Hello,

We sell and hire out machines to growers with greenhouses and low orchards. They now spread fertilizer by hand, because a tractor does not fit between the rows. We want a walk-behind tracked fertilizer spreader to sell under our own colours, about 300 a year.

One person walks behind it and does everything from there: driving, steering, changing the fertilizer rate and stopping the spread. It must carry 300 kg of granules, at about 0.95 kg per litre, tipped in by hand from 25 kg bags. The usual dose is 300 kg per hectare, in strips 3 to 6 m wide and centred ahead of the machine. Granules cake in damp air, so lumps must not stop the flow.

Rows and doors leave 850 mm. Pipes and branches hang at 1.6 m, and the headlands allow a machine 2.2 m long. It should weigh no more than 500 kg empty, and the mean ground pressure when full should stay under 25 kPa. The handles should be 0.9 to 1.15 m above the ground.

Working speed at full engine speed should be no more than 0.6 m/s. Between store and rows we need at least 0.8 m/s, and it must also reverse. The ground is soft and uneven, with slopes up to 10 degrees, and it must hold when parked there.

Our customers keep diesel, so it should run on that, with 12 V electric starting and a way to start it by hand. Greenhouses are ventilated while it works.

Fertilizer dust is corrosive and the machine gets hosed down. Moving parts must be guarded against hands, legs and branches, and the engine must stop if the operator stumbles and lets go. Village workshops do the repairs, so wearing parts should come off with ordinary tools.

Regards

## Design

**What 300 kg and a 10 degree slope ask for**

300 kg at 0.95 kg/l is 316 litres. With a 475 kg machine, the full weight is 775 × 9.81 = 7,600 N. On 10 degrees, with a tenth of the weight as rolling drag, the tracks must push 7,600 × (0.174 + 0.098) = 2,070 N. At 0.48 m/s, a 6 m strip and 300 kg/ha, the outlet passes only 0.48 × 6 × 0.03 = 0.086 kg/s. The disc drive is therefore sized by lumps and running up, and not by throwing.

**Engine behind, hopper ahead, no legs in front of the disc**

The engine sits over the rear end of the tracks, near its controls. The hopper and disc sit ahead, so the fan leaves forwards, away from the operator.

| Choice | Taken | Rejected, and why |
|---|---|---|
| Number of discs | One, vanes sweeping about 480 mm | Two of that sweep need 960 mm; the rows leave 850 |
| Hopper support | Two bent tubes rising behind the disc | Four legs put two in the path of the granules |
| Disc drive | Gear pump and gear motor | Electric: 35 N·m at 650 rpm is 2.4 kW, or 200 A at 12 V. A shaft needs a bevel box and clutch across 695 mm of frame |
| Track drive | Belts and a geared transaxle with steering dogs and brakes | Two hydraulic motors: 450 N·m at 24 MPa needs 118 cc each, so 22 l/min at 94 rpm, twice the disc's flow |
| Middle rollers | In pairs on rockers, 10 degrees each way | Fixed rollers cannot follow a hump under the middle of the track |

Two rails run round the disc, one above the vanes and one below the disc. They stand 150 mm outside the vane tips, as is usual in Europe, which makes the machine 2 × (243 + 150) = 786 mm wide. A single rail straight from the cradle tubes would stand only 47 mm out, and a foot could reach under it.

**A hopper that empties through one hole**

The rim is 1,290 × 760 mm and the throat 216 mm square. The side walls stand at 67 degrees to the horizontal and the end walls at 51. The volume is 0.37 m³ to the brim.

A spiked rod, pinned to the disc, turns in the throat and breaks lumps. Its acetal bush floats 4 mm each way in the floor, so it seals without fighting the cradle when that gives. A gate with 80 mm of travel meters the flow. The slanted outlet starts left of the shaft, to keep the fan centred as the gate opens. The vanes can also be set 8 degrees either way.

A fixed grid lies across the hopper, 320 mm below the rim, where big lumps can be broken by hand. Without it a hand could reach the agitator; its 40 mm square holes stop a hand well before the rod, 265 mm below. A bag that lands with 500 N on ten of its 8 mm ribs bends them to about 105 MPa. In 3 mm plate that would be 290 MPa, more than 304 bears, so the grid is 5 mm thick.

Each cradle tube is 48 × 5 mm. With about 51 kg of hopper and grid, each carries 351 × 9.81 / 2 = 1,720 N at 300 mm from its upright. That is 516 N·m on 6,590 mm³, or 78 MPa. S355 bears 4.5 times that, which leaves room for bumps; fatigue of the welds at the feet has to be worked out.

**Tracks, rollers and the frame between them**

The tracks are 200 mm wide, with 880 mm between end rollers. The end rollers turn on 25 mm stub axles. If the full machine tips over a crest onto one pair, each stub sees 3,800 N at 64 mm: 243 N·m, or 167 MPa round its tapped hole. They are 42CrMo4, with a 2.5 mm fillet at the shoulder, and bolted so that a workshop can change them.

The idler slides 60 mm in the track beam, set by an M16 rod and nuts. In reverse the tight run passes round it. I estimate 256 MPa in the slider at peak torque, so it is S355; this needs a test.

**Torque at each axis**

From 3,000 rpm, the belts halve the speed and low gear gives 30:1, so the sprockets turn at 50 rpm. Eight teeth of 72 mm give 0.48 m/s; the high 16:1 gives 0.90 m/s.

| Axis | Needs | Has |
|---|---|---|
| Each sprocket | 2,070 N × 0.092 m / 2 = 95 N·m; alone in a turn, 190 + 110 = 300 (estimate) | 220 rated, 450 peak |
| Steering brake, at the sprocket | about 110 N·m for a full turn (estimate) | about 160 with 100 N on the lever (estimate) |
| Disc and agitator | 3 to 8 N·m (estimate) | 35 rated, 52 peak |

At both ratings the tracks take 440 N·m × 5.24 rad/s = 2.3 kW. The pump takes 11.2 l/min × 16 MPa = 3.0 kW. The slope needs only 190 N·m, or 1.0 kW, so with the pump at its rating 2.5 kW of the diesel's 6.5 are left for losses. Sealed 6205 bearings carry the rollers and idlers; 6007 bearings carry the half axles.

**Levers that stay where they are put**

A jockey roller on the travel belts is the main clutch. Its lever passes dead centre and pulls through a caged spring of 420 N, so the belts stay tight as they bed in. Pulling it back frees the belts and lets a spring apply the drum brake. A separate parking lever works a second cam. Both act behind the gear change, so the brake holds in neutral. The gate and parking levers turn on friction washers. A stop button with a wrist lanyard cuts the fuel.

**Making 300 a year**

This volume does not repay press tools. Sheet, tube and bar carry the design, and only the sprocket has a pattern.

| Pieces | Material | Process and what it asks |
|---|---|---|
| Chassis, track beams | S235 box | Sawn, drilled; crush sleeves under the bolts |
| Deck, engine bed, brackets, covers | S235 | Laser-cut, some bent; inside radius near the thickness |
| Cradle, guard rails, handlebar | S355, S235 tube | Bent, coped, welded |
| Rollers, idlers | S235 | Turned hubs, cut webs, sawn rims; seats bored after welding |
| Sprockets | 42CrMo4 | Sand cast with 1.5 degree draft, then broached and hardened |
| Stub axles; other axles | 42CrMo4; C45 | Turned, tapped both ends |
| Pulleys | Cast iron | Turned, broached |
| Hopper, grid, gate, disc, vanes, agitator | Stainless 304 | Laser-cut, bent, turned; it lies in the fertilizer |
| Levers | S355 rod; gear lever 42CrMo4 | Sawn or bent, zinc plated |

Engine, transaxle, tracks, belts, pump, motor, valve, battery, filters and grips are bought.

**Hoses and cables**

Five hoses join tank, pump, valve and motor. The motor pair is clamped under a cross member. The steering and brake cables pull against springs in the transaxle. The gate has a push-pull cable, because it must also be driven shut.

**Assembly and service**

1. Weld and coat the chassis; fit transaxle, disc motor, wheels and tracks.
2. Lower the engine on its bed; add belts, pump bracket, hood and oil tank.
3. Fit battery, deck, disc and cradle; clamp in the hopper, pin the agitator and bolt the grid over it.
4. Bolt on the handlebar; connect, fill and calibrate.

Slots in the engine bed set the pump belts. Running the idler back frees a track.

**Check against the brief**

- Payload and volume: met, 0.37 m³ for 316 litres.
- Size: met, 1,982 × 786 × 1,395 mm over the outermost parts, against 2,200 × 850 × 1,600.
- Empty mass: 475 kg by design, without hoses, wires and oil, and without the plates, skid, stronger agitator and other parts asked for below. They must all fit in the 25 kg left; weigh the first machine with them.
- Ground pressure: mean met, 7,600 N / 0.352 m² = 22 kPa, under 25. The weight lies to the rear, so I expect about 45 kPa under that end.
- Handles: met, 1,018 mm, between 900 and 1,150.
- Control from behind: met for driving, steering, fertilizer rate and stopping the disc.
- Speeds: met, 0.48 (at most 0.6) and 0.90 m/s (at least 0.8); reverse is 0.56 m/s.
- 10 degree slope: drive torque met. Standing across it is met too: even weight at rim height shifts only 1,395 × 0.176 = 246 mm, inside the tracks' 365. Empty, it should rear at about 17 degrees uphill standing still. A tail skid must catch it before it goes over, clear of the operator's feet and of ramps climbed backwards; its size has to be worked out. A sharp start and the parking brake are to be tested. Steeper ramps must be climbed backwards.
- Dose, strip width, centring and lumps: to be tested with trays. A lump that catches one end of the top spike at peak torque can bend the agitator rod and the spike itself. A thicker rod and spikes must be worked out for that load, with the socket and bush, and the motor's shaft and bearing, which it then reaches, checked for it.
- Diesel, 12 V and hand start: met, but a hand start still needs about 1 A from the battery to open the fuel valve.
- Dust and hosing: 304 where granules lie, mostly coated steel elsewhere; coating life to be tested. The switches have no stated sealing yet; types that stand a hose must be chosen.
- Guarding: partly missed. Rails keep legs and thick branches from the disc, and the grid keeps hands from the agitator. A thin branch, or a hand put between the rails on purpose, still reaches the vanes; a guard between the rails, outside the fan's path, must be worked out. Under the engine bed the belts are covered only outside and partly behind, and the tracks run open. Plates must cover the tracks and the belts' open sides there; how they shed mud, let a track off and clear the jockey arm has to be worked out.
- Stop when the operator lets go: met only with the lanyard worn, because the clutch lever latches. How long the engine runs on without fuel is to be measured. A hold-to-run lever at the grips must do this instead; the hand start with it has to be worked out. The model that follows still lacks this lever, the tail skid, the stronger agitator, the guard between the rails and the plates for tracks and belts, and they hold up its release.
- Repairs: met for rollers, tracks, belts and vanes, which are bolted or levered on. The brake linings sit inside the transaxle; its maker must say how they are changed.

Two more points stay open. The 1.4 m rim is high for lifting 25 kg bags. So each machine needs a broad, loose step 300 mm high, to be kept with the bags, which brings the lift down to 1,095 mm; it is not drawn yet. Normal spreading leaves 0.3 to 0.4 kW in the 6 litres of oil (estimate), and how hot that gets has to be worked out. The oil would overheat if the disc were held at its rated torque, so a cooler or a temperature cut-out must be added before release.

design.py (build123d, millimetres) builds the pieces and their assembly, and ends with product, the parts list, where each made piece names the folder of its shop programs. Part 1 of 4:

FILE: design.py
"""Walk-behind tracked fertilizer spreader. X points forward, Y to the operator's left; the origin lies under the rocker pivots."""

from math import asin, atan, atan2, cos, degrees, hypot, pi, radians, sin, sqrt, tan

from build123d import *


SIDES = (1, -1)  # left, right
HEXAGON = {6: (10, 4, 5.2, 7), 8: (13, 5.3, 6.8, 9.2), 10: (16, 6.4, 8.4, 11.4), 12: (18, 7.5, 10.8, 14.4), 14: (21, 8.8, 12.8, 16), 16: (24, 10, 14.8, 19)}  # flats, head, nut, lock nut
PITCH = {6: 1, 8: 1.25, 10: 1.5, 12: 1.75, 14: 2, 16: 2}
CLEAR = {6: 6.6, 8: 9, 10: 11, 12: 13.5, 16: 17.5}
BEND_R = {2: 2, 2.5: 3, 3: 4, 5: 6, 6: 8, 8: 10}  # inside radius by sheet thickness
KEYS = {18: (6, 6, 2.8), 25: (8, 7, 3.3)}  # DIN 6885 by shaft: width, height, depth in the hub
SPLINES, SPLINE_D, SPLINE_W = 6, 34, 7  # ISO 14 spline 6 x 28 x 34
PILOT_D, FLANGE_BOLTS = 82.55, 106.4  # SAE A two-bolt flange
PORT_D, PORT_PITCH, PORT_DEPTH = 22, 1.5, 14  # ISO 9974 oil port M22 x 1.5

# Chassis
BOX_W, BOX_H, BOX_WALL, BOX_R = 40, 60, 4, 6
RAIL_Y, RAIL_Z, RAIL_REAR, RAIL_FRONT = 260, 437, -1010, 620
RAIL_TOP, RAIL_UNDER = RAIL_Z + BOX_H / 2, RAIL_Z - BOX_H / 2
RAIL_IN, RAIL_OUT = RAIL_Y - BOX_W / 2, RAIL_Y + BOX_W / 2
TIE_X, LEG_Y, BEARER_Y = 295, 125, 20
REAR_CROSS_X, MID_CROSS_X = RAIL_REAR + BOX_W / 2, -475
CROSS_X = (REAR_CROSS_X, MID_CROSS_X, -TIE_X, TIE_X, RAIL_FRONT - BOX_W / 2)
SLEEVE_D, SLEEVE_WALL, SLEEVE_HOLE = 17.2, 2.9, 17.5  # crush sleeves for the bolts, of 3/8 pipe
DECK_T, DECK_REAR, DECK_NOTCH, DECK_FRONT = 3, -350, -280, 625
DECK_TOP = RAIL_TOP + DECK_T
DECK_BOLT_X, CRADLE_BOLT_X, BED_BOLT_X = (CROSS_X[-1], 235), (-150, -335), (-430, -710, -860)
BED_T, BED_REAR, BED_FRONT = 6, -880, -480
BED_TOP = RAIL_TOP + BED_T
SOCKET, SOCKET_X, SOCKET_Y, ARM = 60, 660, 350, 30

# Undercarriage
TRACK_Y, TRACK_W, LINKS, LINK = 265, 200, 39, 72
CARCASS, TREAD, HORN_H, HORN_IN, HORN_OUT = 18, 16, 22, 16, 32
WHEEL_D, RIM_W, RIM_WALL, RIM_Y, WEB_T = 160, 24, 6, 48, 5
HUB_D, ROLLER_W, IDLER_W, SEAT_DEPTH = 64, 120, 44, 18
AXLE_D, BEARING_D, BEARING_W, RACE_D, COLLAR_W = 25, 52, 15, 33.6, 7  # bearing 6205
HUB_BORE, HUB_WAIST, SPACER_D, END_WASHER = 45, (57, 30), 32, (42, 13, 5)
ROLLER_SPAN, IDLER_SPAN = (w - 2 * (SEAT_DEPTH - BEARING_W - COLLAR_W) for w in (ROLLER_W, IDLER_W))
ROLLER_Z, END_ROLLER_X, ROCKER_ARM = CARCASS + TREAD + WHEEL_D / 2, 440, 150
IDLER_X, IDLER_Z, IDLER_BACK, IDLER_OUT = 529, 215, 47, 13
SPROCKET_X, SPROCKET_Z, SPROCKET_R, SPROCKET_TEETH, SPROCKET_BORE, SPROCKET_HUB = -552, 212, 83, 8, 28, 48
CAST_STOCK = 2.5
BEAM_W, BEAM_H, BEAM_Z, BEAM_END = 50, 40, 195, 382
BEAM_TOP, BEAM_UNDER = BEAM_Z + BEAM_H / 2, BEAM_Z - BEAM_H / 2
ROCKER_T, ROCKER_BACK, ROCKER_RISE, ROCKER_SWING = 6, 210, 39, 10
PIN_D, BUSH_D, BUSH_L, BOSS_D = 16, 18, 25, 25
HANGER_T, STUB_SHOULDER, STUB_COLLAR, STUB_FILLET = 16, 46, 6, 2.5
FORK_X, FORK_T, CHEEK_T = BEAM_END + IDLER_BACK, 12, 6
ROD_D, ROD_Z, ROD_L, ROD_THREAD, LUG_X, LUG_T, LUG_PITCH, LUG_HOLE = 16, 237, 160, 128, 335, 16, 32, 20
SLIDER_W, SLIDER_H, SLIDER_L = 40, 30, 220
ROLLER_THREAD, PIN_THREAD = (12, 26), (10, 17)  # size and depth

# Transaxle, in its own frame: x along the row of shafts, from the half axles
CASE_TILT, CASE_IN, CASE_OUT, CASE_FRONT_R, CASE_REAR_R, CASE_WALL = 22, 82, 96, 95, 72, 8
FINAL, SECOND, LOW, MIDDLE, HIGH, REVERSE = (13, 52), (16, 48), (16, 40), (20, 36), (24, 32), (16, 34)  # teeth
GEAR_W, LOW_AT, MIDDLE_AT, HIGH_AT, REVERSE_AT = 10, 16, -34, -44, 44  # along the countershaft
GEAR_SHAFT, GEAR_BEARING, HALF_AXLE, AXLE_BEARING, CASE_BEARING_W = 20, 47, 35, 62, 14  # bearings 6204 and 6007
MODULE, FINAL_MODULE = 2.5, 3
STEER_U = -FINAL_MODULE * sum(FINAL) / 2
COUNTER_U = STEER_U - MODULE * sum(SECOND) / 2
INPUT_U = COUNTER_U - MODULE * sum(LOW) / 2
REVERSE_U, REVERSE_V, SELECTOR_U, SELECTOR_V = INPUT_U + 18.5, -35.5, -385, -45
DOG_CRANK, DOG_Y, DOG_SWING, DOG_TRAVEL, DOG_END = 15, 55, 30, 7.8, 58
PACK_D, PACK_DISCS, PACK_PLATE_T, PACK_DISC_T, PACK_POD = 90, 4, 2.2, 1.3, 8  # steering brakes
GEAR_SHAFTS = ((STEER_U, PACK_POD), (COUNTER_U, 0), (INPUT_U, 0))  # and how far their bearings stand out
DRUM_D, CAM_V, CAM_ARM = 72, 42, 38
SHIFT_SWING, SELECT_SWING, SHIFT_TRAVEL, FINGER = 9, 9, 14, (89, 25)  # from neutral into a gear, and from lane to lane
SHIFT_RAILS, SHIFT_RAIL_D, LOW_GROOVE, HIGH_GROOVE = ((-34, -20), (-34, -36)), 8, 10, -34
NEUTRAL_AT = (-340, -9, -4)
MOUNT_Y, MOUNT_T, MOUNT_DX, MOUNT_DZ, TRUMPET_D, SHIM_T, PAD_T = 142, 8, 42, 58, 78, 2, 16

# Engine and belts
CRANK_X, CRANK_H, CRANK_D = -670, 155, 25
CRANK_Z = BED_TOP + CRANK_H
ENGINE_FEET = [(x, y) for x in (-108, 108) for y in (-45, 85)]
GROOVE_W, GROOVE_DEPTH, GROOVE_ANGLE, BELT_H, PITCH_DROP = 13, 12, 38, 8, 3  # ISO 4183, section A
PULLEY_Y, BELT_Y, PUMP_BELT_Y, PUMP_PULLEY_Y = -102, (-113, -128), (-143, -158), -168
ENGINE_PULLEY, INPUT_PULLEY, PUMP_PULLEY, SMALL_SHAFT = 80, 160, 86, 18  # pitch diameters
ENGINE_PULLEY_W, INPUT_PULLEY_W, PUMP_PULLEY_W = 66, 35, 35
JOCKEY_PIVOT, JOCKEY_AT, JOCKEY_TAIL, JOCKEY_D = (-860, 402), (-753, 448), (-913, 408), 60
SPRING_TOP, SPRING_FOOT, SPRING_Y, JOCKEY_LUG_Y = (-806, 426), (-900, 452), -86, -69
CLUTCH_CRANK, LINK_D, LINK_Y, LINK_SLOT, EYE_W, EYE_REACH, LINK_THREAD = 50, 8, -92, (-1021, -952), 12, 36, 26
CAGE_AT, CAGE_L, CAGE_W, CAGE_HOLE, CAGE_PLAY, CABLE_EYE_W = 66, 120, 24, 10, 17, 10
LINK_TIP, LINK_TOP_THREAD = CAGE_AT + 38, 120
CLUTCH_SPRING_D, CLUTCH_WIRE, CLUTCH_COILS, CLUTCH_FREE, CLUTCH_FITTED = 18, 3, 14, 86, 62  # 420 N at 17.5 N/mm
SLOT_WASHER = (28, 10.5, 4)
BRAKE_STOP = (-962, 378)
JOCKEY_LUG_T, POST_D, POST_HOLE, POST_NECK, POST_GROOVE = 8, 8, 8.2, 6, (15.5, 18.5)
SPRING_D, SPRING_WIRE, SPRING_FREE, SPRING_COILS = 12, 1.5, 64, 29
HOOK = (POST_NECK + SPRING_WIRE) / 2

# Hydraulics
PUMP_X, PUMP_Z, BRACKET_Y, BRACKET_T, PUMP_PORT_Y = -801, 582, -176, 8, -234
BRACKET_BOLTS = [(-840, -216), (-665, -216)]
TANK_X, TANK_Y, TANK_Z, TANK_L, TANK_W, TANK_H, TANK_T, TANK_R = -705, -185, 875, 280, 140, 170, 2, 10
TANK_UNDER, TANK_TOP, TANK_FOOT_H, TANK_BOSS_H = TANK_Z - TANK_H / 2, TANK_Z + TANK_H / 2, 16, 16
TANK_FEET = [(-750, -214), (-650, -214)]
FILLER_AT, RETURN_AT, SUCTION_YZ, NECK_D, NECK_H, NECK_THREAD = (-695, -200), (-810, -158), (-210, 822), 48, 30, 20
TANK_BOSS_D, TANK_THREAD, ELEMENT_D = 54, 42, 38  # M42 x 1.5
VALVE_X, VALVE_Y, VALVE_H, VALVE_PORT_Z = -975, -230, 118, 665
VALVE_BOLTS = [(15, -25), (-15, -10), (0, 30)]
MOTOR_PLATE_T, OIL_BORE, HOSE_D, SUCTION_D, CLAMP_Y, CLAMP_PITCH, CLAMP_DROP = 8, 14, 18, 23, -47, 29, 19
COVER_T, COVER_Y, COVER_REAR, COVER_LOW = 2, -156, -885, 210
HOOD_Y, HOOD_REAR, HOOD_FRONT, HOOD_TOP, HOOD_BOLTS = -96, -860, -610, 692, ((-837, -70), (-590, -145))

# Hopper and spreader
HOPPER_X, HOPPER_L, HOPPER_W, HOPPER_T = 25, 1290, 760, 2
RIM_Z, KNEE_Z, FLOOR_Z, THROAT, LIP, FACET, FACET_LOW = 1395, 1290, 640, 216, 35, 22, 8
IN_L, IN_W, TAPER = HOPPER_L / 2 - HOPPER_T, HOPPER_W / 2 - HOPPER_T, KNEE_Z - FLOOR_Z
SIDE_LEAN, END_LEAN = (atan((half - THROAT / 2) / TAPER) for half in (IN_W, IN_L))
GRID_Z, GRID_T, GRID_HOLE, GRID_PITCH, GRID_EAR, GRID_EAR_X = 1070, 5, 40, 48, (200, 32), 200
GRID_BEND = (GRID_T + BEND_R[GRID_T]) * tan(pi / 4 - SIDE_LEAN / 2)  # setback of the ears' bends
GRID_BOLTS = [(s * GRID_EAR_X, (GRID_Z - FLOOR_Z) / cos(SIDE_LEAN) + GRID_BEND + GRID_EAR[1] / 2, CLEAR[8]) for s in SIDES]  # on the side walls
CRADLE_D, CRADLE_X, CRADLE_Z, CRADLE_END, CRADLE_R, FOOT_T = 48, -275, 950, 430, 150, 8
CRADLE_WALL, CRADLE_COPE, CROSS_TUBE_D, CROSS_TUBE_WALL, CROSS_TUBE_ANGLE = 5, 48.6, 32, 3, 14.9
U_BOLT_X, U_BOLT_D, U_BOLT_LEG, U_BOLT_THREAD = (-65, 245), 8, 45, 20
BACKING_T, GUSSET_T, GUSSET_L, GUSSET_H = 5, 6, 82, 125
U_BOLT_R = (CRADLE_D + U_BOLT_D) / 2
SIDE_HANDLE_X, SIDE_HANDLE_Z, SIDE_HANDLE_L, SIDE_HANDLE_BOLT_X = 5, 1140, 310, 85
SIDE_HANDLE_SCREW_X, RIVET_NUT_D, RIVET_NUT_L = 275, 9, 14
SHIELD_T, SHIELD_LOW, SHIELD_HIGH, SHIELD_FRONT, SHIELD_HOLE = 3, 480, 805, -135, (-170, 670, 9)
GUARD_D, GUARD_WALL, GUARD_Z, GUARD_OUT, GUARD_FRONT, GUARD_R = 25, 2.5, (495, 635), 393, 475, 50  # 150 outside the vane tips
DISC_D, DISC_T, DISC_Z, DISC_HUB_Z, DISC_BOLT_R, MOTOR_SHAFT = 430, 3, 530, 476, 29, 25
VANES, VANE_IN, VANE_OUT, VANE_H, VANE_W, VANE_T, VANE_BOLT_R, VANE_POSE = 4, 42, 240, 42, 40, 2, (95, 190), -20  # the tips end inside the guard rail
VANE_TRIM = 8
AGITATOR_D, AGITATOR_L, SPIKE_D, SPIKE_L, SPIKE_Z = 20, 260, 10, 102, (665, 725, 785)
AGITATOR_Z, AGITATOR_PIN_Z = 545, 562
FLOOR_T, GATE_T, GATE_Y, GATE_W, GATE_TRAVEL, STRIP_T, STRIP_OUT = 3, 2.5, 20, 124, 80, 3, 86
OUTLET = [(-28, 38), (-28, 60), (-50, 60), (-102, 4), (-102, -32), (-84, -32), (-56, 22)]
GATE_BOLTS = [(x, s * 75) for s in SIDES for x in (-200, -35)]
BUSH_NECK, BUSH_HEAD, BUSH_SPIGOT, SPIKE_HOLE = 28, 5, 25, 10.2
BUSH_FLANGE, BUSH_HOLE, BUSH_RING_T, BUSH_GRIP = 48, 36, 6, FLOOR_T + 0.4
GATE_TAIL, GATE_ANCHOR, GATE_CABLE_Z = -150, -262, 614

# Handlebar and controls
HANDLE_D, HANDLE_WALL, HANDLE_R, HANDLE_Y, HANDLE_Z = 28, 2.5, 70, 304, 1018
HANDLE_FOOT_X, HANDLE_FOOT_Z, HANDLE_KNEE_Z, HANDLE_TOP_X, HANDLE_END = -592, 420, 757, -885, -1287
HANDLE_FOOT_T, HANDLE_SOCKET_D, HANDLE_SOCKET_WALL, HANDLE_COPE = 6, 36, 3.8, 28.2
FOOT_BOLT_DX, POST_X, POST_Z, POST_BOLT_X = 40, -985, 400, (-993, -957)
PANEL_T, PANEL_REAR, PANEL_FRONT, PANEL_Z = 3, -1112, -905, HANDLE_Z + HANDLE_D / 2
SHELF_T, SHELF_REAR, SHELF_FRONT, SHELF_Z = 3, -1028, -935, 757
LEVER_X, LEVER_Z, LEVER_D, LEVER_HUB, STEER_Y, INNER_Y = -1012, 935, 12, 24, 190, 63
STEER_LEAN, INNER_LEAN, LEVER_KINK, KINK_AT, STEER_L, KINK_L, KNOB_L = 25, 38, 26, 175, 245, 125, 78
CRANK_T, CRANK_HOLES, LEVER_LUG_T, LEVER_RIB_H, LEVER_BORE = 5, (32, 65), 8, 24, 10.2
JOURNAL_D, PIVOT_GAP, END_PLAY, FRICTION_D, DISC_SPRINGS = 14, 2, 0.5, 50, 2
BRAKE_CRANK, STOP_PIN_R = 25, 34
LEVERS = [("left steering lever", STEER_Y, STEER_LEAN), ("right steering lever", -STEER_Y, STEER_LEAN), ("gate lever", INNER_Y, -INNER_LEAN), ("clutch lever", -INNER_Y, INNER_LEAN)]
ADJUSTERS, GUIDE_AT, GUIDE_L = [(-985, 175), (-985, -150), (-1000, -120)], (-954, 54), 110
SWITCH_AT, THROTTLE_X, BRAKE_Y, BRAKE_POSE, BRAKE_SWING, CAM_SWING = (-980, 245), -1142, -160, 38, 50, 32
SWITCH_HOLE, BUTTON_Y, BUTTON_Z = 20.5, 125, 980
GATE_BOX_Y, GATE_BOX_W, GATE_BOX_SLOPE, GATE_BOX_FACE, GATE_BOX_T, GATE_BOX_BOLT_Y = 16, 176, 37, 125, 3, 60
RAIL_BOLT_X, REAR_BOLT_Y = DECK_BOLT_X + CRADLE_BOLT_X + BED_BOLT_X + POST_BOLT_X, (BRAKE_Y, *(GATE_BOX_Y + s * GATE_BOX_BOLT_Y for s in SIDES))
SHIFT_RISE, SHIFT_L, SHIFT_D, SHIFT_THREAD, SHIFT_BOSS = 35, 385, 14, 36, 52
BATTERY_X, BATTERY_Y, BATTERY_Z, BATTERY = -385, 120, 355, (133, 196, 160)  # size U1
TRAY_T, STRAP_T, STRAP_BOLT_Y, STRAP_END = 3, 5, 101.2, 114

UP = (Align.CENTER, Align.CENTER, Align.MIN)
DOWN = (Align.CENTER, Align.CENTER, Align.MAX)


# ---------------------------------------------------------------- frames and shared features


def polar(radius, angle):
    return radius * cos(radians(angle)), radius * sin(radians(angle))


def across(x, y, z, side=-1):
    """A frame whose z points to the left (1) or right (-1), with x forward."""
    return Location(Plane((x, y, z), x_dir=(1, 0, 0), z_dir=(0, side, 0)))


def lengthwise(x, y, z, way=1):
    """A frame whose z points forward (1) or back (-1), with y up."""
    return Location(Plane((x, y, z), x_dir=(0, way, 0), z_dir=(way, 0, 0)))


def hanging(x, y, z):
    """A frame whose z points down, with x forward."""
    return Location((x, y, z), (180, 0, 0))


def spanning(start, end, y):
    """A frame at a point (x, z) whose z points at another one."""
    return Location((start[0], y, start[1]), (0, degrees(atan2(end[0] - start[0], end[1] - start[1])), 0))


def barrel(d, start, end, on=Location(), mode=Mode.ADD):
    """A round boss, from start to end along the z of a frame."""
    with Locations(on * Pos(0, 0, (start + end) / 2)):
        Cylinder(d / 2, abs(end - start), mode=mode)


def bore(d, start, end, on=Location()):
    barrel(d, start, end, on, Mode.SUBTRACT)


def block(xs, ys, zs, radius=0, mode=Mode.ADD):
    """A block between two values on each axis, with rounded edges."""
    with BuildPart(mode=Mode.PRIVATE) as lump:
        with Locations(tuple(sum(span) / 2 for span in (xs, ys, zs))):
            Box(*(abs(b - a) for a, b in (xs, ys, zs)))
        if radius:
            fillet(lump.edges(), radius)
    add(lump.part, mode=mode)


def hexagon(flats, start, end, on=Location()):
    with BuildSketch(Plane(on).offset(start)) as section:
        RegularPolygon(flats / 2, 6, major_radius=False)
    extrude(section.sketch, end - start)


def plate(plane, t, corners, holes=(), mode=Mode.ADD):
    """Flat metal on a plane. Corners are (x, y) or (x, y, radius); holes are (x, y, diameter)."""
    with BuildSketch(plane) as outline:
        with BuildLine():
            Polyline(*[corner[:2] for corner in corners], close=True)
        make_face()
        for x, y, radius in (corner for corner in corners if len(corner) == 3):
            fillet(outline.vertices().sort_by_distance((x, y, 0))[0], radius)
        for x, y, d in holes:
            with Locations((x, y)):
                Circle(d / 2, mode=Mode.SUBTRACT)
    extrude(outline.sketch, t, dir=plane.z_dir, mode=mode)


def oblong(x0, x1, y0, y1, *radius):
    return [(x0, y0, *radius), (x1, y0, *radius), (x1, y1, *radius), (x0, y1, *radius)]


def symmetric(*half):
    """An outline from its half on the +x side."""
    return [*half, *((-x, *rest) for x, *rest in reversed(half))]


def tab(width, length, radius=4):
    return symmetric((width / 2, 0), (width / 2, length, radius) if radius else (width / 2, length))


def fold(plane, at, heading, width, angle, t, radius=None):
    """A bend at an edge of the sheet on a plane; a positive angle folds toward the plane's z. Gives the flange's plane, with y leading away from the bend."""
    radius = radius or BEND_R[t]
    edge = plane.location * Pos(*at) * Rot(0, 0, heading - 90)
    centre = radius + t if angle > 0 else -radius
    with BuildSketch(Plane(edge * Pos(0, 0, t / 2) * Rot(90, 0, 0))) as section:
        Rectangle(width, t)
    hinge = Plane(edge * Pos(0, 0, centre))
    revolve(section.sketch, Axis(hinge.origin, hinge.x_dir * (1 if angle > 0 else -1)), abs(angle))
    return Plane(hinge.location * Rot(angle, 0, 0) * Pos(0, 0, -centre))


def bent_tube(path, d, wall=0):
    with BuildSketch(Plane(path @ 0, z_dir=path % 0)) as section:
        Circle(d / 2)
        if wall:
            Circle(d / 2 - wall, mode=Mode.SUBTRACT)
    sweep(section.sketch, path)


def box_tube(w, h, wall, start, end, radius=BOX_R):
    with BuildSketch(Plane.XY.offset(start)) as section:
        RectangleRounded(w, h, radius)
        RectangleRounded(w - 2 * wall, h - 2 * wall, radius - wall, mode=Mode.SUBTRACT)
    extrude(section.sketch, end - start)


def break_ends(part, size=0.5):
    """Chamfers the round edges of both end faces."""
    rims = part.edges().filter_by(GeomType.CIRCLE).group_by(Axis.Z)
    chamfer(rims[0] + rims[-1], size)


def tapped(d, depth, on):
    """A blind thread under the face of a frame, with its tap drill four pitches deeper."""
    bore(d, -depth, 0, on)
    bore(round(d - PITCH[d], 1), -depth - 4 * PITCH[d], 0, on)


def keyway(shaft, start, end):
    width, _, depth = KEYS[shaft]
    block((0, shaft / 2 + depth), (-width / 2, width / 2), (start, end), mode=Mode.SUBTRACT)


def keyed_end(shaft, start, end, thread, on=Location()):
    """The end of a bought unit's shaft, with its key and a tapped centre."""
    width, height, depth = KEYS[shaft]
    barrel(shaft - 0.04, start, end, on)
    top = shaft / 2 + depth - 0.3
    plate(Plane(on).offset(start + 2), end - start - 4, oblong(top - height, top, 0.02 - width / 2, width / 2 - 0.02))
    bore(thread, end - 28, end, on)


def splines(start, end, play=0, mode=Mode.ADD):
    with BuildSketch(Plane.XY.offset(start)) as section:
        with PolarLocations(SPLINE_D / 4, SPLINES):
            Rectangle(SPLINE_D / 2, SPLINE_W - play)
        Circle(SPLINE_D / 2 - 4 * play, mode=Mode.INTERSECT)
    extrude(section.sketch, end - start, mode=mode)


def loop(wheels, grow=0):
    """The path of a belt, anticlockwise round wheels (x, y, radius); a negative radius bears on its back."""
    wheels = [(Vector(x, y), r + grow) for x, y, r in wheels]
    runs = []
    for (a, ra), (b, rb) in zip(wheels, wheels[1:] + wheels[:1]):
        heading = atan2((b - a).Y, (b - a).X) - asin((rb - ra) / (b - a).length)
        outward = Vector(sin(heading), -cos(heading))
        runs.append((a + outward * ra, b + outward * rb))
    with BuildLine(mode=Mode.PRIVATE) as path:
        for (start, end), (following, _) in zip(runs, runs[1:] + runs[:1]):
            Line(start, end)
            TangentArc(end, following, tangent=end - start)
    return path.wire(), runs


def spur(module, teeth, start, end, phase=0):
    """A spur gear with a tooth at the angle phase."""
    pitch = module * teeth / 2
    base = pitch * cos(radians(20))

    def half_tooth(r):
        roll = sqrt(max((r / base) ** 2 - 1, 0))
        return degrees((pi * module / 2 - 0.4) / (2 * pitch) + tan(radians(20)) - radians(20) - roll + atan(roll))

    radii = (pitch - 1.2 * module, pitch, pitch + 0.85 * module)
    rising, falling = ([polar(r, way * half_tooth(r)) for r in radii] for way in (-1, 1))
    with BuildLine(mode=Mode.PRIVATE) as tooth:
        ThreePointArc(*rising)
        Line(rising[2], falling[2])
        ThreePointArc(*falling[::-1])
        Line(falling[0], polar(radii[0], 360 / teeth - half_tooth(radii[0])))
    flanks = tooth.edges()
    with BuildSketch(Plane.XY.offset(start)) as wheel:
        make_face([edge.rotate(Axis.Z, phase + k * 360 / teeth) for k in range(teeth) for edge in flanks])
    extrude(wheel.sketch, end - start, dir=(0, 0, 1))


def meshing(teeth, phase, toward, other):
    """The phase of a gear that lies at the angle toward from one of known phase."""
    return toward + 180 + 180 / other + (toward - phase) * teeth / other


def wall_plane(dx, dy):
    """The inner face of the hopper wall that looks along (dx, dy): y runs up the slope, z outward."""
    lean = END_LEAN if dx else SIDE_LEAN
    return Plane((HOPPER_X + dx * THROAT / 2, dy * THROAT / 2, FLOOR_Z), x_dir=(-dy, dx, 0), z_dir=(dx * cos(lean), dy * cos(lean), -sin(lean)))


def up_the_wall(z):
    """How far up the side wall a cradle tube at that height touches."""
    return (z - FLOOR_Z + (HOPPER_T + CRADLE_D / 2) * sin(SIDE_LEAN)) / cos(SIDE_LEAN)


def on_the_wall(x, z, side):
    """The centre of a tube that lies against a side wall, with z square to the wall."""
    return wall_plane(0, side).location * Pos(side * (HOPPER_X - x), up_the_wall(z), HOPPER_T + CRADLE_D / 2)


CRADLE_Y = on_the_wall(0, CRADLE_Z, 1).position.Y
SHIELD_X, SHIELD_Y = CRADLE_X - CRADLE_D / 2, CRADLE_Y + CRADLE_D / 2
FACET_LEAN = atan((IN_L + IN_W - FACET - THROAT + FACET_LOW) / sqrt(2) / TAPER)
GEARBOX = Location((SPROCKET_X, 0, SPROCKET_Z), (0, CASE_TILT, 0))
INPUT_X, _, INPUT_Z = (GEARBOX * Pos(INPUT_U, 0, 0)).position
SELECTOR, SHIFT_SOCKET = GEARBOX * Pos(SELECTOR_U, 0, SELECTOR_V), Rot(0, SHIFT_RISE - CASE_TILT - 90, 0)
SHIFT = SELECTOR * SHIFT_SOCKET
REVERSE_PHASE = meshing(LOW[0], 180 / LOW[0], degrees(atan2(REVERSE_V, REVERSE_U - INPUT_U)), REVERSE[0])
TRACK_WHEELS = [(SPROCKET_X, SPROCKET_Z, SPROCKET_R), (-END_ROLLER_X, ROLLER_Z, WHEEL_D / 2), (END_ROLLER_X, ROLLER_Z, WHEEL_D / 2), (IDLER_X, IDLER_Z, WHEEL_D / 2)]


# ---------------------------------------------------------------- chassis


def make_side_rail():
    with BuildPart() as rail:
        box_tube(BOX_W, BOX_H, BOX_WALL, RAIL_REAR, RAIL_FRONT)
        with Locations(*[Location((0, 0, x), (90, 0, 0)) for x in RAIL_BOLT_X]):
            Hole(SLEEVE_HOLE / 2)
        with Locations(*[Location((0, 0, HANDLE_FOOT_X + s * FOOT_BOLT_DX), (0, 90, 0)) for s in SIDES]):
            Hole(SLEEVE_HOLE / 2)
    return rail.part


def make_cross_member():
    with BuildPart() as member:
        box_tube(BOX_W, BOX_H, BOX_WALL, -RAIL_IN, RAIL_IN)
    return member.part


def make_front_member():
    with BuildPart() as member:
        add(make_cross_member())
        with Locations(Rot(90, 0, 0)):
            Hole(SLEEVE_HOLE / 2)
    return member.part


def make_rear_member():
    with BuildPart() as member:
        add(make_cross_member())
        with Locations(*[Location((0, 0, -y), (90, 0, 0)) for y in REAR_BOLT_Y]):
            Hole(SLEEVE_HOLE / 2)
    return member.part


def make_crush_sleeve(length=BOX_H):
    return make_ring(SLEEVE_D, SLEEVE_D - 2 * SLEEVE_WALL, length)


def make_cross_sleeve():
    return make_crush_sleeve(BOX_W)


def make_bearer():
    with BuildPart() as bearer:
        box_tube(BOX_W, BOX_H, BOX_WALL, 0, MID_CROSS_X - REAR_CROSS_X - BOX_W)
    return bearer.part


def make_leg():
    with BuildPart() as leg:
        box_tube(BOX_W, BOX_H, BOX_WALL, 0, RAIL_UNDER - BEAM_TOP)
    return leg.part


def make_tie():
    with BuildPart() as tie:
        box_tube(BEAM_W, BEAM_H, BOX_WALL, BEAM_W / 2 - TRACK_Y, TRACK_Y - BEAM_W / 2)
    return tie.part


def make_track_beam():
    with BuildPart() as beam:
        box_tube(BEAM_W, BEAM_H, BOX_WALL, -BEAM_END, BEAM_END)
        with Locations(Rot(0, 90, 0)):
            Hole(BOSS_D / 2)
    return beam.part


ARM_L = (SOCKET_Y - RAIL_OUT) * sqrt(2)


def make_front_arm():
    """Mitred at both ends: it leaves the rail at 45 degrees and meets the back of the socket."""
    with BuildPart() as arm:
        box_tube(ARM, ARM, 3, -ARM, ARM_L + ARM, radius=4)
        plate(Plane.XZ.offset(-ARM), 2 * ARM, [(-ARM, -ARM), (ARM, ARM), (ARM, ARM_L - ARM), (-ARM, ARM_L + ARM)], mode=Mode.INTERSECT)
    return arm.part


def make_front_socket():
    with BuildPart() as socket:
        box_tube(SOCKET, SOCKET, BOX_WALL, -SOCKET / 2, SOCKET / 2)
    return socket.part


def make_roller_hanger():
    back, face = TIE_X - BEAM_W / 2 - END_ROLLER_X, TIE_X + BEAM_W / 2 - END_ROLLER_X
    under, top = BEAM_UNDER - ROLLER_Z, BEAM_TOP - ROLLER_Z
    with BuildPart() as hanger:
        plate(Plane.XY.offset(-HANGER_T / 2), HANGER_T, [(back, under), (back, under - 30, 10), (-15, -34, 30), (34, -34, 28), (34, 24, 28), (face + 30, top, 10), (face, top), (face, under)], [(0, 0, AXLE_D)])
    return hanger.part


def make_stub_axle():
    """A bolt in its spigot draws the shoulder against the hanger."""
    root, tip = 1 - STUB_COLLAR - HANGER_T, ROLLER_SPAN - 0.5
    with BuildPart() as axle:
        barrel(AXLE_D - 0.05, root, -STUB_COLLAR)
        barrel(STUB_SHOULDER, -STUB_COLLAR, 0)
        barrel(AXLE_D - 0.02, 0, tip)
        fillet(axle.edges().filter_by(GeomType.CIRCLE).filter_by_position(Axis.Z, -0.1, 0.1).sort_by(SortBy.RADIUS)[0], STUB_FILLET)
        break_ends(axle, 1)
        for end in (Pos(0, 0, tip), hanging(0, 0, root)):
            tapped(*ROLLER_THREAD, end)
    return axle.part


def make_axle_plate():
    member, leg, top, slot = MID_CROSS_X - SPROCKET_X, -TIE_X - BOX_W / 2 - SPROCKET_X, RAIL_UNDER - SPROCKET_Z, TRUMPET_D / 2 + 1
    with BuildPart() as mount:
        plate(Plane.XY.offset(-MOUNT_T / 2), MOUNT_T,
              [(-62, -78, 8), (62, -78, 15), (110, 10, 30), (leg, 10), (leg, 70), (member + 18, 95, 20), (member + 18, top), (member - 18, top), (0, 90, 30), (-62, 78, 8), (-62, slot, 4), (slot, slot, slot - 1), (slot, -slot, slot - 1), (-62, -slot, 4)],
              [(a * MOUNT_DX, b * MOUNT_DZ, CLEAR[10]) for a in SIDES for b in SIDES])
    return mount.part


def make_axle_shim():
    """Chosen from 1 to 3 thick, to take up the error of the welded axle plates."""
    slot = TRUMPET_D / 2 + 1
    with BuildPart() as shim:
        plate(Plane.XY.offset(-SHIM_T / 2), SHIM_T, [(-56, -72, 8), (56, -72, 8), (56, -slot), (-slot, -slot, slot - 1), (-slot, slot, slot - 1), (56, slot), (56, 72, 8), (-56, 72, 8)],
              [(a * MOUNT_DX, b * MOUNT_DZ, CLEAR[10]) for a in SIDES for b in SIDES])
    return shim.part


def make_motor_plate():
    with BuildPart() as mount:
        plate(Plane.XY, MOTOR_PLATE_T, oblong(-80, 80, -RAIL_IN, RAIL_IN), [(0, 0, PILOT_D + 0.45), *((0, s * FLANGE_BOLTS / 2, CLEAR[12]) for s in SIDES)])
    return mount.part


def make_deck():
    with BuildPart() as deck:
        with BuildSketch():
            with Locations(((DECK_REAR + DECK_FRONT) / 2, 0)):
                RectangleRounded(DECK_FRONT - DECK_REAR, 2 * RAIL_OUT, 6)
            with Locations((DECK_REAR, 0)):
                RectangleRounded(2 * (DECK_NOTCH - DECK_REAR), 2 * RAIL_IN - 16, 10, mode=Mode.SUBTRACT)
            with Locations((HOPPER_X, 0)):
                Circle(70, mode=Mode.SUBTRACT)
            with Locations((DECK_BOLT_X[0], 0), *[(x, s * RAIL_Y) for x in DECK_BOLT_X + CRADLE_BOLT_X for s in SIDES]):
                Circle(6, mode=Mode.SUBTRACT)
        extrude(amount=DECK_T)
    return deck.part


def make_engine_bed():
    ear = BED_BOLT_X[0] + 20
    with BuildPart() as bed:
        plate(Plane.XY, BED_T,
              [(BED_REAR, -RAIL_OUT + 2, 6), (ear, -RAIL_OUT + 2, 6), (ear, -RAIL_IN, 6), (BED_FRONT, -RAIL_IN, 6), (BED_FRONT, RAIL_IN, 6), (ear, RAIL_IN, 6), (ear, RAIL_OUT - 2, 6), (BED_REAR, RAIL_OUT - 2, 6),
               (BED_REAR, -88, 6), (CRANK_X + 22, -88, 10), (CRANK_X + 22, -156, 10), (BED_REAR, -156, 6)],  # slot for the belts; its end keeps them when slack
              [*((x, s * RAIL_Y, 12) for x in BED_BOLT_X for s in SIDES), *((x, y, 6) for x, y in HOOD_BOLTS)])  # M6 for the belt hood
        with BuildSketch():
            with Locations(*[(CRANK_X + x, y) for x, y in ENGINE_FEET], *BRACKET_BOLTS):
                SlotOverall(27, CLEAR[10])  # slots to tension the belts
        extrude(amount=BED_T, mode=Mode.SUBTRACT)
    return bed.part


BAY = -TIE_X - MID_CROSS_X - BOX_W


def make_battery_tray():
    half = BAY / 2 - TRAY_T - BEND_R[TRAY_T]
    with BuildPart() as tray:
        plate(Plane.XY, TRAY_T, oblong(-half, half, -STRAP_END, STRAP_END), [(0, s * STRAP_BOLT_Y, CLEAR[6]) for s in SIDES])
        for way in SIDES:
            plate(fold(Plane.XY, (way * half, 0), 90 - way * 90, 2 * STRAP_END, 90, TRAY_T), TRAY_T, tab(2 * STRAP_END, 85))
    return tray.part


def make_battery_strap():
    with BuildPart() as strap:
        plate(Plane.XY, STRAP_T, oblong(-14, 14, -STRAP_END, STRAP_END, 5), [(0, s * STRAP_BOLT_Y, CLEAR[6]) for s in SIDES])
    return strap.part


# ---------------------------------------------------------------- undercarriage


def make_roller_hub(width=ROLLER_W, seat=BEARING_D - 0.02):
    with BuildPart() as hub:
        Cylinder(HUB_D / 2, width)
        Hole(HUB_BORE / 2)
        for end in SIDES:
            bore(seat, end * (width / 2 - SEAT_DEPTH), end * width / 2)  # N7 seat, bored after welding
        if width == ROLLER_W:
            with BuildSketch():  # room for the idler, when it is set back to take the track off
                Circle(HUB_D / 2)
                Circle(HUB_WAIST[0] / 2, mode=Mode.SUBTRACT)
            extrude(amount=HUB_WAIST[1] / 2, both=True, mode=Mode.SUBTRACT)
        break_ends(hub, 1)
    return hub.part


def make_idler_hub(**sizes):
    return make_roller_hub(IDLER_W, **sizes)


def make_wheel_web():
    with BuildPart() as web:
        Cylinder(WHEEL_D / 2 - RIM_WALL - 0.1, WEB_T)
        Hole(HUB_D / 2 + 0.1)
    return web.part


def make_wheel_rim():
    with BuildPart() as rim:
        Cylinder(WHEEL_D / 2, RIM_W)
        Hole(WHEEL_D / 2 - RIM_WALL)
    return rim.part


def make_roller_spacer(width=ROLLER_W):
    with BuildPart() as spacer:
        Cylinder(SPACER_D / 2, width - 2 * SEAT_DEPTH)
        Hole(AXLE_D / 2 + 0.25)
        break_ends(spacer)
    return spacer.part


def make_idler_spacer():
    return make_roller_spacer(IDLER_W)


def make_dirt_collar():
    """Clamps a bearing's inner ring, and shuts the hub's mouth with a narrow gap."""
    with BuildPart() as collar:
        barrel(SPACER_D, 0, 1.5)
        barrel(BEARING_D - 1, 1.5, COLLAR_W)
        break_ends(collar)
        Hole(AXLE_D / 2 + 0.1)
        for end, size in ((0, 0.5), (-1, STUB_FILLET)):  # the larger one clears the stub axle's fillet
            chamfer(collar.edges().filter_by(GeomType.CIRCLE).group_by(Axis.Z)[end].sort_by(SortBy.RADIUS)[0], size)
    return collar.part


def make_roller_axle(span=ROLLER_SPAN, d=AXLE_D - 0.02, thread=ROLLER_THREAD):
    with BuildPart() as axle:
        Cylinder(d / 2, span)
        break_ends(axle)
        for end in (Pos(0, 0, span / 2), hanging(0, 0, -span / 2)):
            tapped(*thread, end)
    return axle.part


def make_idler_axle():
    return make_roller_axle(IDLER_SPAN, thread=PIN_THREAD)


def make_rocker_pin():
    return make_roller_axle(d=PIN_D - 0.05, thread=PIN_THREAD)


def make_pivot_boss():
    with BuildPart() as boss:
        Cylinder(BOSS_D / 2 - 0.1, ROLLER_SPAN - 1)
        Hole(PIN_D / 2 + 0.25)
        for end in SIDES:
            bore(BUSH_D, end * (ROLLER_SPAN / 2 - 0.5 - BUSH_L), end * ROLLER_SPAN / 2)
        break_ends(boss)
    return boss.part


def make_rocker_half():
    """Two of these, welded back to back, form an inverted channel round the track beam; the origin is its pivot."""
    half, back = ROLLER_SPAN / 2 - BEND_R[ROCKER_T], Plane.XY.offset(ROCKER_RISE)
    pivot = ROCKER_RISE - BEND_R[ROCKER_T]
    axle = pivot + BEAM_Z - ROLLER_Z
    cheek = symmetric((ROCKER_BACK / 2, 0), (ROCKER_ARM + 46, axle + 4, 28), (ROCKER_ARM, axle + 40, 28), (55, axle - 20, 160))
    with BuildPart() as rocker:
        plate(back, ROCKER_T, oblong(-ROCKER_BACK / 2, ROCKER_BACK / 2, 0, half))  # seam along the middle
        plate(fold(back, (0, half), 90, ROCKER_BACK, -90, ROCKER_T), ROCKER_T, cheek, [(0, pivot, CLEAR[10]), *((s * ROCKER_ARM, axle, 12.5) for s in SIDES)])
    return rocker.part


def make_idler_slider():
    with BuildPart() as slider:
        box_tube(SLIDER_W, SLIDER_H, 3, -SLIDER_L, 0, radius=4)
    return slider.part


def make_fork_base():
    with BuildPart() as base:
        plate(Plane.XY, FORK_T, oblong(-IDLER_SPAN / 2, IDLER_SPAN / 2, -24, 64), [(0, ROD_Z - BEAM_Z, ROD_D + 0.3)])
    return base.part


def make_fork_cheek():
    back = FORK_X + 5 - IDLER_X
    with BuildPart() as cheek:
        plate(Plane.XY, CHEEK_T, [(back, -38), (22, -20, 16), (22, 20, 16), (back, 38)], [(0, 0, 10.5)])
    return cheek.part


def rod_path():
    return Wire([Line((0, 0, 0), (0, 0, -ROD_L))])


def make_tension_rod():
    path = rod_path()
    with BuildPart() as rod:
        bent_tube(path, ROD_D)  # M16 from its free end
    return rod.part


def make_tension_lug():
    with BuildPart() as lug:
        plate(Plane.XY.offset(-LUG_T / 2), LUG_T, tab(38, 42, 12), [(0, ROD_Z - BEAM_TOP, LUG_HOLE)])  # the slider bears in the beam before the rod can touch
    return lug.part


def make_sprocket(machined=True, hole=SPROCKET_BORE):
    with BuildPart() as sprocket:
        with BuildSketch() as wheel:
            Circle(SPROCKET_R)
            with PolarLocations(SPROCKET_R, SPROCKET_TEETH):
                Polygon((-4, -15), (16, -6), (16, 6), (-4, 15), align=None)
            fillet(wheel.vertices(), 4)
        extrude(amount=11, both=True, taper=1.5)
        with BuildSketch():
            Circle(30)
        extrude(amount=SPROCKET_HUB / 2 + (0 if machined else CAST_STOCK), both=True, taper=1.5)
        fillet([e for e in sprocket.edges().filter_by(GeomType.CIRCLE) if abs(e.radius - 30) < 1 and abs(e.center().Z) < 12], 4)
        with PolarLocations(55, SPROCKET_TEETH // 2, 45), Locations(Location(), hanging(0, 0, 0)):
            Cone(14, 14.5, 12, align=UP, mode=Mode.SUBTRACT)
        if machined:
            Hole(hole / 2)
            chamfer([e for e in sprocket.edges().filter_by(GeomType.CIRCLE) if abs(e.radius - hole / 2) < 0.01 and abs(e.center().Z) > 12], 0.5)
            splines(-SPROCKET_HUB, SPROCKET_HUB, mode=Mode.SUBTRACT)
    return sprocket.part


def make_track():
    """Lies in XY as seen from the right. The cords run on the sprocket's pitch circle."""
    cord = SPROCKET_TEETH * LINK / (2 * pi) - SPROCKET_R
    path, _ = loop(TRACK_WHEELS, cord)
    first = path.param_at_point(Vector(SPROCKET_X, SPROCKET_Z) + polar(SPROCKET_R + cord, 180 - CASE_TILT))
    middle = Vector(0, BEAM_Z)

    def links(shift):
        frames = []
        for k in range(LINKS):
            u = (first + (k + shift) / LINKS) % 1
            outward = (path % u).cross(Vector(0, 0, 1))
            outward *= 1 if outward.dot(path @ u - middle) > 0 else -1
            frames.append(Plane(path @ u, x_dir=(0, 0, 1), z_dir=outward).offset(-cord))
        return frames

    with BuildPart() as track:
        for side in SIDES:
            with BuildSketch(*[frame.offset(CARCASS - 6) for frame in links(0.25 + side * 0.25)]):
                with BuildLine():
                    Polyline(*[(side * x, y) for x, y in ((17, -20), (48, -20), (62, -10), (TRACK_W / 2, -10), (TRACK_W / 2, 20), (56, 20), (42, 10), (17, 10))], close=True)
                make_face()
            extrude(amount=TREAD + 8, both=True)
        with BuildSketch():
            make_face(loop(TRACK_WHEELS, CARCASS + TREAD)[0].edges())
        extrude(amount=TRACK_W, both=True, mode=Mode.INTERSECT)
        for grow, mode in ((CARCASS, Mode.ADD), (0, Mode.SUBTRACT)):
            with BuildSketch():
                make_face(loop(TRACK_WHEELS, grow)[0].edges())
            extrude(amount=TRACK_W / 2, both=True, mode=mode)
        with BuildSketch(*[frame.offset(-5) for frame in links(0)]):
            Rectangle(26, 38)  # windows for the sprocket's teeth
        extrude(amount=CARCASS + 6, mode=Mode.SUBTRACT)
        with BuildSketch(*links(0)):
            Rectangle(2 * RIM_Y + RIM_W - 4, 10)  # flex grooves between the inserts
        extrude(amount=3, both=True, mode=Mode.SUBTRACT)
        with BuildSketch(*[frame.offset(1) for frame in links(0.5)]):
            with GridLocations(HORN_IN + HORN_OUT, 0, 2, 1):
                Rectangle(HORN_OUT - HORN_IN, 26)  # guide horns
        extrude(amount=-HORN_H - 1, taper=10)
    return track.part


# ---------------------------------------------------------------- transaxle (a bought unit)


def case_outline(grow):
    return loop([(0, 0, CASE_FRONT_R), (INPUT_U, 0, CASE_REAR_R)], grow)[0].edges()


def make_transaxle_case():
    with BuildPart() as case:
        with BuildSketch(Plane.XZ):
            make_face(case_outline(0))
        extrude(amount=CASE_OUT, both=True)
        fillet(case.edges().group_by(Axis.Y)[0] + case.edges().group_by(Axis.Y)[-1], 10)
        with BuildSketch(Plane.XZ):
            make_face(case_outline(7))  # joint flange
        extrude(amount=8, both=True)
        block((SELECTOR_U - 10, INPUT_U - 30), (-46, 26), (SELECTOR_V - 28, NEUTRAL_AT[2]), 4)  # selector housing
        barrel(TRUMPET_D, -TRACK_Y + 35, TRACK_Y - 35, across(0, 0, 0))
        for side in SIDES:
            plate(Plane(Rot(0, -CASE_TILT, 0) * across(0, side * (MOUNT_Y - SHIM_T), 0, -side)), PAD_T, oblong(-56, 56, -72, 72, 14), [(a * MOUNT_DX, b * MOUNT_DZ, 10) for a in SIDES for b in SIDES])
            barrel(28, 80, 98, Pos(STEER_U + DOG_CRANK, side * DOG_Y, 0))
        for u, pod in GEAR_SHAFTS:
            barrel(62, -CASE_OUT - pod - 4, CASE_OUT + pod + 4, across(u, 0, 0))
        barrel(110, CASE_OUT - 2, CASE_OUT + 36, across(COUNTER_U, 0, 0, 1))  # brake housing
        plate(Plane.YZ.offset(COUNTER_U), 6, oblong(-28, 28, 75, 114, 4), [(s * 14, 102, 7) for s in SIDES])  # cable stops
        plate(Plane.YZ.offset(COUNTER_U - 54), 6, oblong(CASE_OUT + 20, CASE_OUT + 50, -90, 90, 4), [(CASE_OUT + 38.5, s * 78, 7) for s in SIDES])
        hexagon(22, 70, 92, Pos(COUNTER_U - 30, 50, 0))  # filler plug
        with BuildSketch(Plane.XZ):
            make_face(case_outline(-CASE_WALL))
        extrude(amount=CASE_IN, both=True, mode=Mode.SUBTRACT)
        block((SELECTOR_U + 10, INPUT_U - 36), (-40, 20), (SELECTOR_V - 20, NEUTRAL_AT[2] - 6), mode=Mode.SUBTRACT)
        for side in SIDES:
            for angle in (90, 270):
                post = across(STEER_U, 0, 0, side) * Pos(*polar(PACK_D / 2 + 6, angle))  # headed pins hold the brake plates
                barrel(8, DOG_END + DOG_TRAVEL - 1, CASE_IN, post)
                barrel(11, DOG_END + DOG_TRAVEL - 3, DOG_END + DOG_TRAVEL - 0.4, post)
        for u, v in SHIFT_RAILS:
            barrel(SHIFT_RAIL_D, -CASE_IN, CASE_IN, across(INPUT_U + u, 0, v))
        bore(44, -TRACK_Y, TRACK_Y, across(0, 0, 0))
        for side in SIDES:
            bore(AXLE_BEARING, CASE_IN, CASE_IN + CASE_BEARING_W, across(0, 0, 0, side))
            bore(AXLE_BEARING, TRACK_Y - 59, TRACK_Y, across(0, 0, 0, side))
            bore(12.1, 60, 100, Pos(STEER_U + DOG_CRANK, side * DOG_Y, 0))
        for u, pod in GEAR_SHAFTS:
            bore(GEAR_BEARING, -CASE_OUT - pod, CASE_OUT + pod, across(u, 0, 0))
        bore(30.1, CASE_OUT, CASE_OUT + 10, across(INPUT_U, 0, 0))
        bore(GEAR_SHAFT + 0.1, CASE_OUT, CASE_OUT + 10, across(COUNTER_U, 0, 0, 1))
        bore(98, CASE_OUT + 6, CASE_OUT + 31, across(COUNTER_U, 0, 0, 1))
        for side in SIDES:
            bore(10.1, CASE_OUT + 20, CASE_OUT + 40, across(COUNTER_U, 0, side * CAM_V, 1))
        bore(36.2, -20.1, 20.1, Pos(SELECTOR_U, 0, SELECTOR_V))
        bore(12.1, -26, 26, Pos(SELECTOR_U, 0, SELECTOR_V))
        bore(12, -7, 0, Pos(NEUTRAL_AT))
        pin = across(REVERSE_U, 0, REVERSE_V)  # of the reverse idler
        barrel(14, REVERSE_AT - 2, CASE_IN, pin)
        barrel(20, REVERSE_AT + GEAR_W + 0.2, CASE_IN, pin)
        barrel(20, REVERSE_AT - 2, REVERSE_AT - 0.2, pin)
    return case.part


def make_input_shaft():
    with BuildPart() as shaft:
        barrel(GEAR_SHAFT - 0.04, 1 - CASE_OUT, -PULLEY_Y)
        block((-11.5, 11.5), (-2.5, 2.5), (-72, 54))  # splines
        barrel(26, 0.1 - CASE_IN, -74)
        barrel(26, 56, CASE_IN - 0.1)
        barrel(30, CASE_OUT + 0.1, -PULLEY_Y)  # collar that the pulley is clamped against
        keyed_end(SMALL_SHAFT, -PULLEY_Y, -PULLEY_Y + INPUT_PULLEY_W - 1, 8)
    return shaft.part


def sliding_gears(gears, hub, groove):
    """Pinions (teeth, place) on a splined hub with a groove for its fork."""
    with BuildPart() as cluster:
        barrel(33, *hub)
        bore(33, groove - 3, groove + 3)
        barrel(26, groove - 3, groove + 3)
        for teeth, start in gears:
            spur(MODULE, teeth, start, start + GEAR_W, 180 / teeth)
        Hole(GEAR_SHAFT / 2 + 0.02)
        block((-11.6, 11.6), (-2.55, 2.55), (-CASE_IN, CASE_IN), mode=Mode.SUBTRACT)
    return cluster.part


def make_sliding_cluster():
    return sliding_gears([(LOW[0], LOW_AT)], (LOW_GROOVE - 5.5, LOW_AT), LOW_GROOVE)


def make_high_cluster():
    high, middle = HIGH_AT - SHIFT_TRAVEL, MIDDLE_AT + SHIFT_TRAVEL
    return sliding_gears([(HIGH[0], high), (MIDDLE[0], middle)], (high + GEAR_W, middle), HIGH_GROOVE)


def shift_fork(rail, groove, jaw):
    """Slides on its rail, where a ball detent holds it; the selector's finger lies in its jaw."""
    u, v = rail
    with BuildPart() as fork:
        with BuildSketch(Plane.XY.offset(groove)):
            make_face(loop([(0, 0, 19), (u, v, 6)])[0].edges())
            Circle(13.2, mode=Mode.SUBTRACT)
            Rectangle(20, 40, align=(Align.MIN, Align.CENTER), mode=Mode.SUBTRACT)
        extrude(amount=2.9, both=True)
        block((u - 7, u + 7), (v - 7, v + 7), (min(groove - 4, jaw - 10), max(groove + 4, jaw + 10)))
        for side in SIDES:
            block((u - 23, u - 7), (v - 7, v + 7), (jaw + side * 4.7, jaw + side * 10))
        for centre in SHIFT_RAILS:
            bore(SHIFT_RAIL_D + 0.1, -CASE_IN, CASE_IN, Pos(*centre))
    return fork.part


def make_low_fork():
    return shift_fork(SHIFT_RAILS[0], LOW_GROOVE, 0)


def make_high_fork():
    return shift_fork(SHIFT_RAILS[1], HIGH_GROOVE, SHIFT_TRAVEL)


def make_countershaft():
    """Always in mesh with the steering shaft, so its drum holds the tracks in neutral too."""
    with BuildPart() as shaft:
        barrel(GEAR_SHAFT - 0.04, -CASE_OUT - 28, CASE_OUT - 1)
        barrel(26, 0.1 - CASE_IN, CASE_IN - 0.1)
        barrel(DRUM_D, -CASE_OUT - 28, -CASE_OUT - 8)  # brake drum
        spur(MODULE, SECOND[0], -11, 11, 180 / SECOND[0])
        for (_, teeth), start in ((LOW, LOW_AT), (MIDDLE, MIDDLE_AT), (HIGH, HIGH_AT)):
            spur(MODULE, teeth, start, start + GEAR_W)
        spur(MODULE, REVERSE[1], REVERSE_AT, REVERSE_AT + GEAR_W, meshing(REVERSE[0], REVERSE_PHASE, degrees(atan2(-REVERSE_V, COUNTER_U - REVERSE_U)), REVERSE[1]))
    return shaft.part

def make_reverse_idler():
    with BuildPart() as idler:
        spur(MODULE, REVERSE[0], REVERSE_AT, REVERSE_AT + GEAR_W, REVERSE_PHASE)
        bore(14.06, REVERSE_AT, REVERSE_AT + GEAR_W)
    return idler.part


def make_steering_shaft():
    with BuildPart() as shaft:
        spur(MODULE, SECOND[1], -10, 10)
        barrel(GEAR_SHAFT - 0.04, 0.1 - CASE_OUT - PACK_POD, CASE_OUT + PACK_POD - 0.1)
        for end in SIDES:
            for angle in (0, 120, 240):
                bore(7.4, end * 3, end * 10, Pos(*polar(15, angle)))  # dog pockets
    return shaft.part


def make_dog_pinion():
    """Its dogs are out after 6 of its travel; at the end its flange presses the brake plates, which stops its track."""
    with BuildPart() as pinion:
        spur(FINAL_MODULE, FINAL[0], 13, 44, 180)
        barrel(39, 10.1, 13)
        barrel(38, 44, 48)
        barrel(28, 48, 54.3)  # groove for the fork
        barrel(46, 54.3, DOG_END)
        barrel(33, DOG_END, CASE_IN - 1)
        block((-18, 18), (-3, 3), (DOG_END, CASE_IN - 1))  # splines for the brake discs
        bore(29, DOG_END, CASE_IN)
        for angle in (0, 120, 240):
            barrel(7, 4, 11, Pos(*polar(15, angle)))
        bore(GEAR_SHAFT + 0.04, 0, CASE_IN)
    return pinion.part


def make_brake_plate():
    reach = PACK_D / 2 + 6
    with BuildPart() as steel:
        with BuildSketch():
            Circle(PACK_D / 2)
            SlotCenterToCenter(2 * reach, 16, rotation=90)
            Circle(19, mode=Mode.SUBTRACT)
            with GridLocations(0, 2 * reach, 1, 2):
                Circle(4.05, mode=Mode.SUBTRACT)
        extrude(amount=PACK_PLATE_T)
    return steel.part


def make_brake_disc():
    """Lined on both faces. With 100 N on the steering lever, four of them hold 160 N m at the sprocket."""
    with BuildPart() as disc:
        barrel(PACK_D, 0.02, PACK_DISC_T - 0.02)
        Hole(16.6)
        block((-18.1, 18.1), (-3.05, 3.05), (0, PACK_DISC_T), mode=Mode.SUBTRACT)
    return disc.part


def make_half_axle():
    seat, tip = TRACK_Y - SPROCKET_HUB / 2, TRACK_Y + SPROCKET_HUB / 2 - 1
    with BuildPart() as axle:
        spur(FINAL_MODULE, FINAL[1], 22, 42)
        barrel(HALF_AXLE - 0.04, 1, seat - 8)
        barrel(42, 60, CASE_IN - 0.1)
        barrel(45, seat - 10.9, seat)
        barrel(SPROCKET_BORE - 0.04, seat, tip)
        splines(seat, tip, play=0.04)
        bore(12, tip - 28, tip)
    return axle.part


def make_steering_fork(side):
    with BuildPart() as fork:
        barrel(12, 24, 105)
        barrel(20, 72, 77)
        block((-DOG_CRANK - 5, 0), (-5, 5), (24, 32))
        barrel(6, 15, 24, Pos(-DOG_CRANK, 0, 0))
        plate(Plane.XY.offset(98.1), 7, oblong(-10, 10, -side * 48, side * 10, 8), [(0, -side * 41, 5)])
    return fork.part


def make_selector():
    """The yoke that turns to shift; the finger rocks in it to choose a lane."""
    with BuildPart() as selector:
        barrel(36, -20, 20)
        barrel(12, -25.9, 25.9)
        block((-20, 20), (-6.1, 6.1), (-15.1, 15.1), mode=Mode.SUBTRACT)
        bore(8.1, -20, 20, across(0, 0, 0))
    return selector.part


def make_selector_finger():
    reach, rise = FINGER
    with BuildPart() as finger:
        barrel(30, -6, 6, across(0, 0, 0))
        barrel(8, -16, 16, across(0, 0, 0))
        plate(Plane.XZ.offset(-2.5), 5, [(0, -10), (reach, rise - 2.5), (reach, rise + 2.5), (0, 10)])
        with Locations((reach, 0, rise)):
            Sphere(4.2)
        plate(Plane(SHIFT_SOCKET), 25, oblong(-7, 7, -5.9, 5.9))
        barrel(26, 24, SHIFT_BOSS, SHIFT_SOCKET)
        bore(SHIFT_D, SHIFT_BOSS - 22, SHIFT_BOSS, SHIFT_SOCKET)
    return finger.part


def make_neutral_switch():
    with BuildPart() as switch:
        barrel(12, -14, 0)
        barrel(5, -21.6, -14)
        hexagon(19, 0, 8)
        barrel(16, 8, 22)
    return switch.part


def make_brake_cam():
    """Each cam presses a shoe on the drum. The parking lever pulls the upper one on; a spring puts the lower one on, and the clutch lever pulls it off."""
    with BuildPart() as cam:
        barrel(10, CASE_OUT + 10, CASE_OUT + 41)
        barrel(13, CASE_OUT + 28.5, CASE_OUT + 30.9)
        plate(Plane.XY.offset(CASE_OUT + 36.1), 5, oblong(-9, 9, -45, 9, 8), [(0, -CAM_ARM, 5)])
    return cam.part


# ---------------------------------------------------------------- engine (a bought unit), about its crankshaft


def make_engine_block():
    with BuildPart() as engine:
        block((-92, 92), (-70, 110), (-140, 105), 22)  # crankcase
        plate(Plane.XY.offset(-CRANK_H), 18, oblong(-124, 124, -62, 102, 12), [(x, y, CLEAR[10]) for x, y in ENGINE_FEET])
        barrel(150, 60, 82, across(0, 0, 0))
        barrel(70, 82, 98, across(0, 0, 0))
        for angle in range(0, 360, 60):
            hexagon(13, 82, 87, across(0, 0, 0) * Pos(*polar(62, angle)))
        barrel(110, 100, 265, Pos(0, 25, 0))  # cylinder
        for z in range(125, 260, 15):
            plate(Plane.XY.offset(z), 5, oblong(-74, 74, -50, 100, 20))
        block((-76, 72), (-48, 100), (262, 325), 10)  # head
        block((-68, 28), (-22, 82), (315, 376), 14)  # rocker cover
        for y in (5, 55):
            hexagon(10, 376, 381, Pos(-20, y, 0))
        barrel(22, 320, 372, Pos(52, 30, 0))  # injector
        hexagon(17, 372, 386, Pos(52, 30, 0))
        barrel(46, 95, 130, across(-25, 0, 292, 1))  # inlet
        barrel(38, 70, 165, lengthwise(0, 25, 285, -1))  # exhaust
        block((60, 190), (-30, 100), (178, 187))  # tank bracket
        barrel(78, -40, 110, across(128, 0, 45, 1))  # starter motor
        barrel(42, -10, 90, across(150, 0, 96, 1))  # solenoid
        block((90, 112), (-50, 20), (-70, -15), 4)  # charge regulator
        block((78, 112), (-68, -42), (60, 130), 4)  # injection pump
        bore(30.1, -115, 100, across(0, 0, 0))
    return engine.part


def make_crankshaft():
    with BuildPart() as shaft:
        barrel(30, -160, -PULLEY_Y)
        barrel(240, -150, -114)  # flywheel
        with Locations((0, 0, -157)), PolarLocations(95, 18):
            Box(44, 3, 14)  # fan blades
        keyed_end(CRANK_D, -PULLEY_Y, -PULLEY_Y + ENGINE_PULLEY_W - 1, 8)
    return shaft.part


def make_fuel_solenoid():
    """A valve at the injection pump's inlet, shut without current."""
    with BuildPart() as solenoid:
        hexagon(22, 0, 14)
        barrel(24, 14, 44)
    return solenoid.part


def make_fan_housing():
    with BuildPart() as housing:
        plate(Plane.XZ.offset(-175), 65, [(-185, -150, 135), (140, -150, 135), (140, 140, 125), (-55, 165, 60), (-165, 205, 25), (-225, 120, 40)])
        fillet(housing.edges().group_by(Axis.Y)[-1], 16)
        for x, z in ((-150, -85), (-195, 115), (105, -70)):
            hexagon(10, 165, 180, across(x, 0, z, 1))
        bore(250, 110, 167, across(0, 0, 0, 1))
    return housing.part
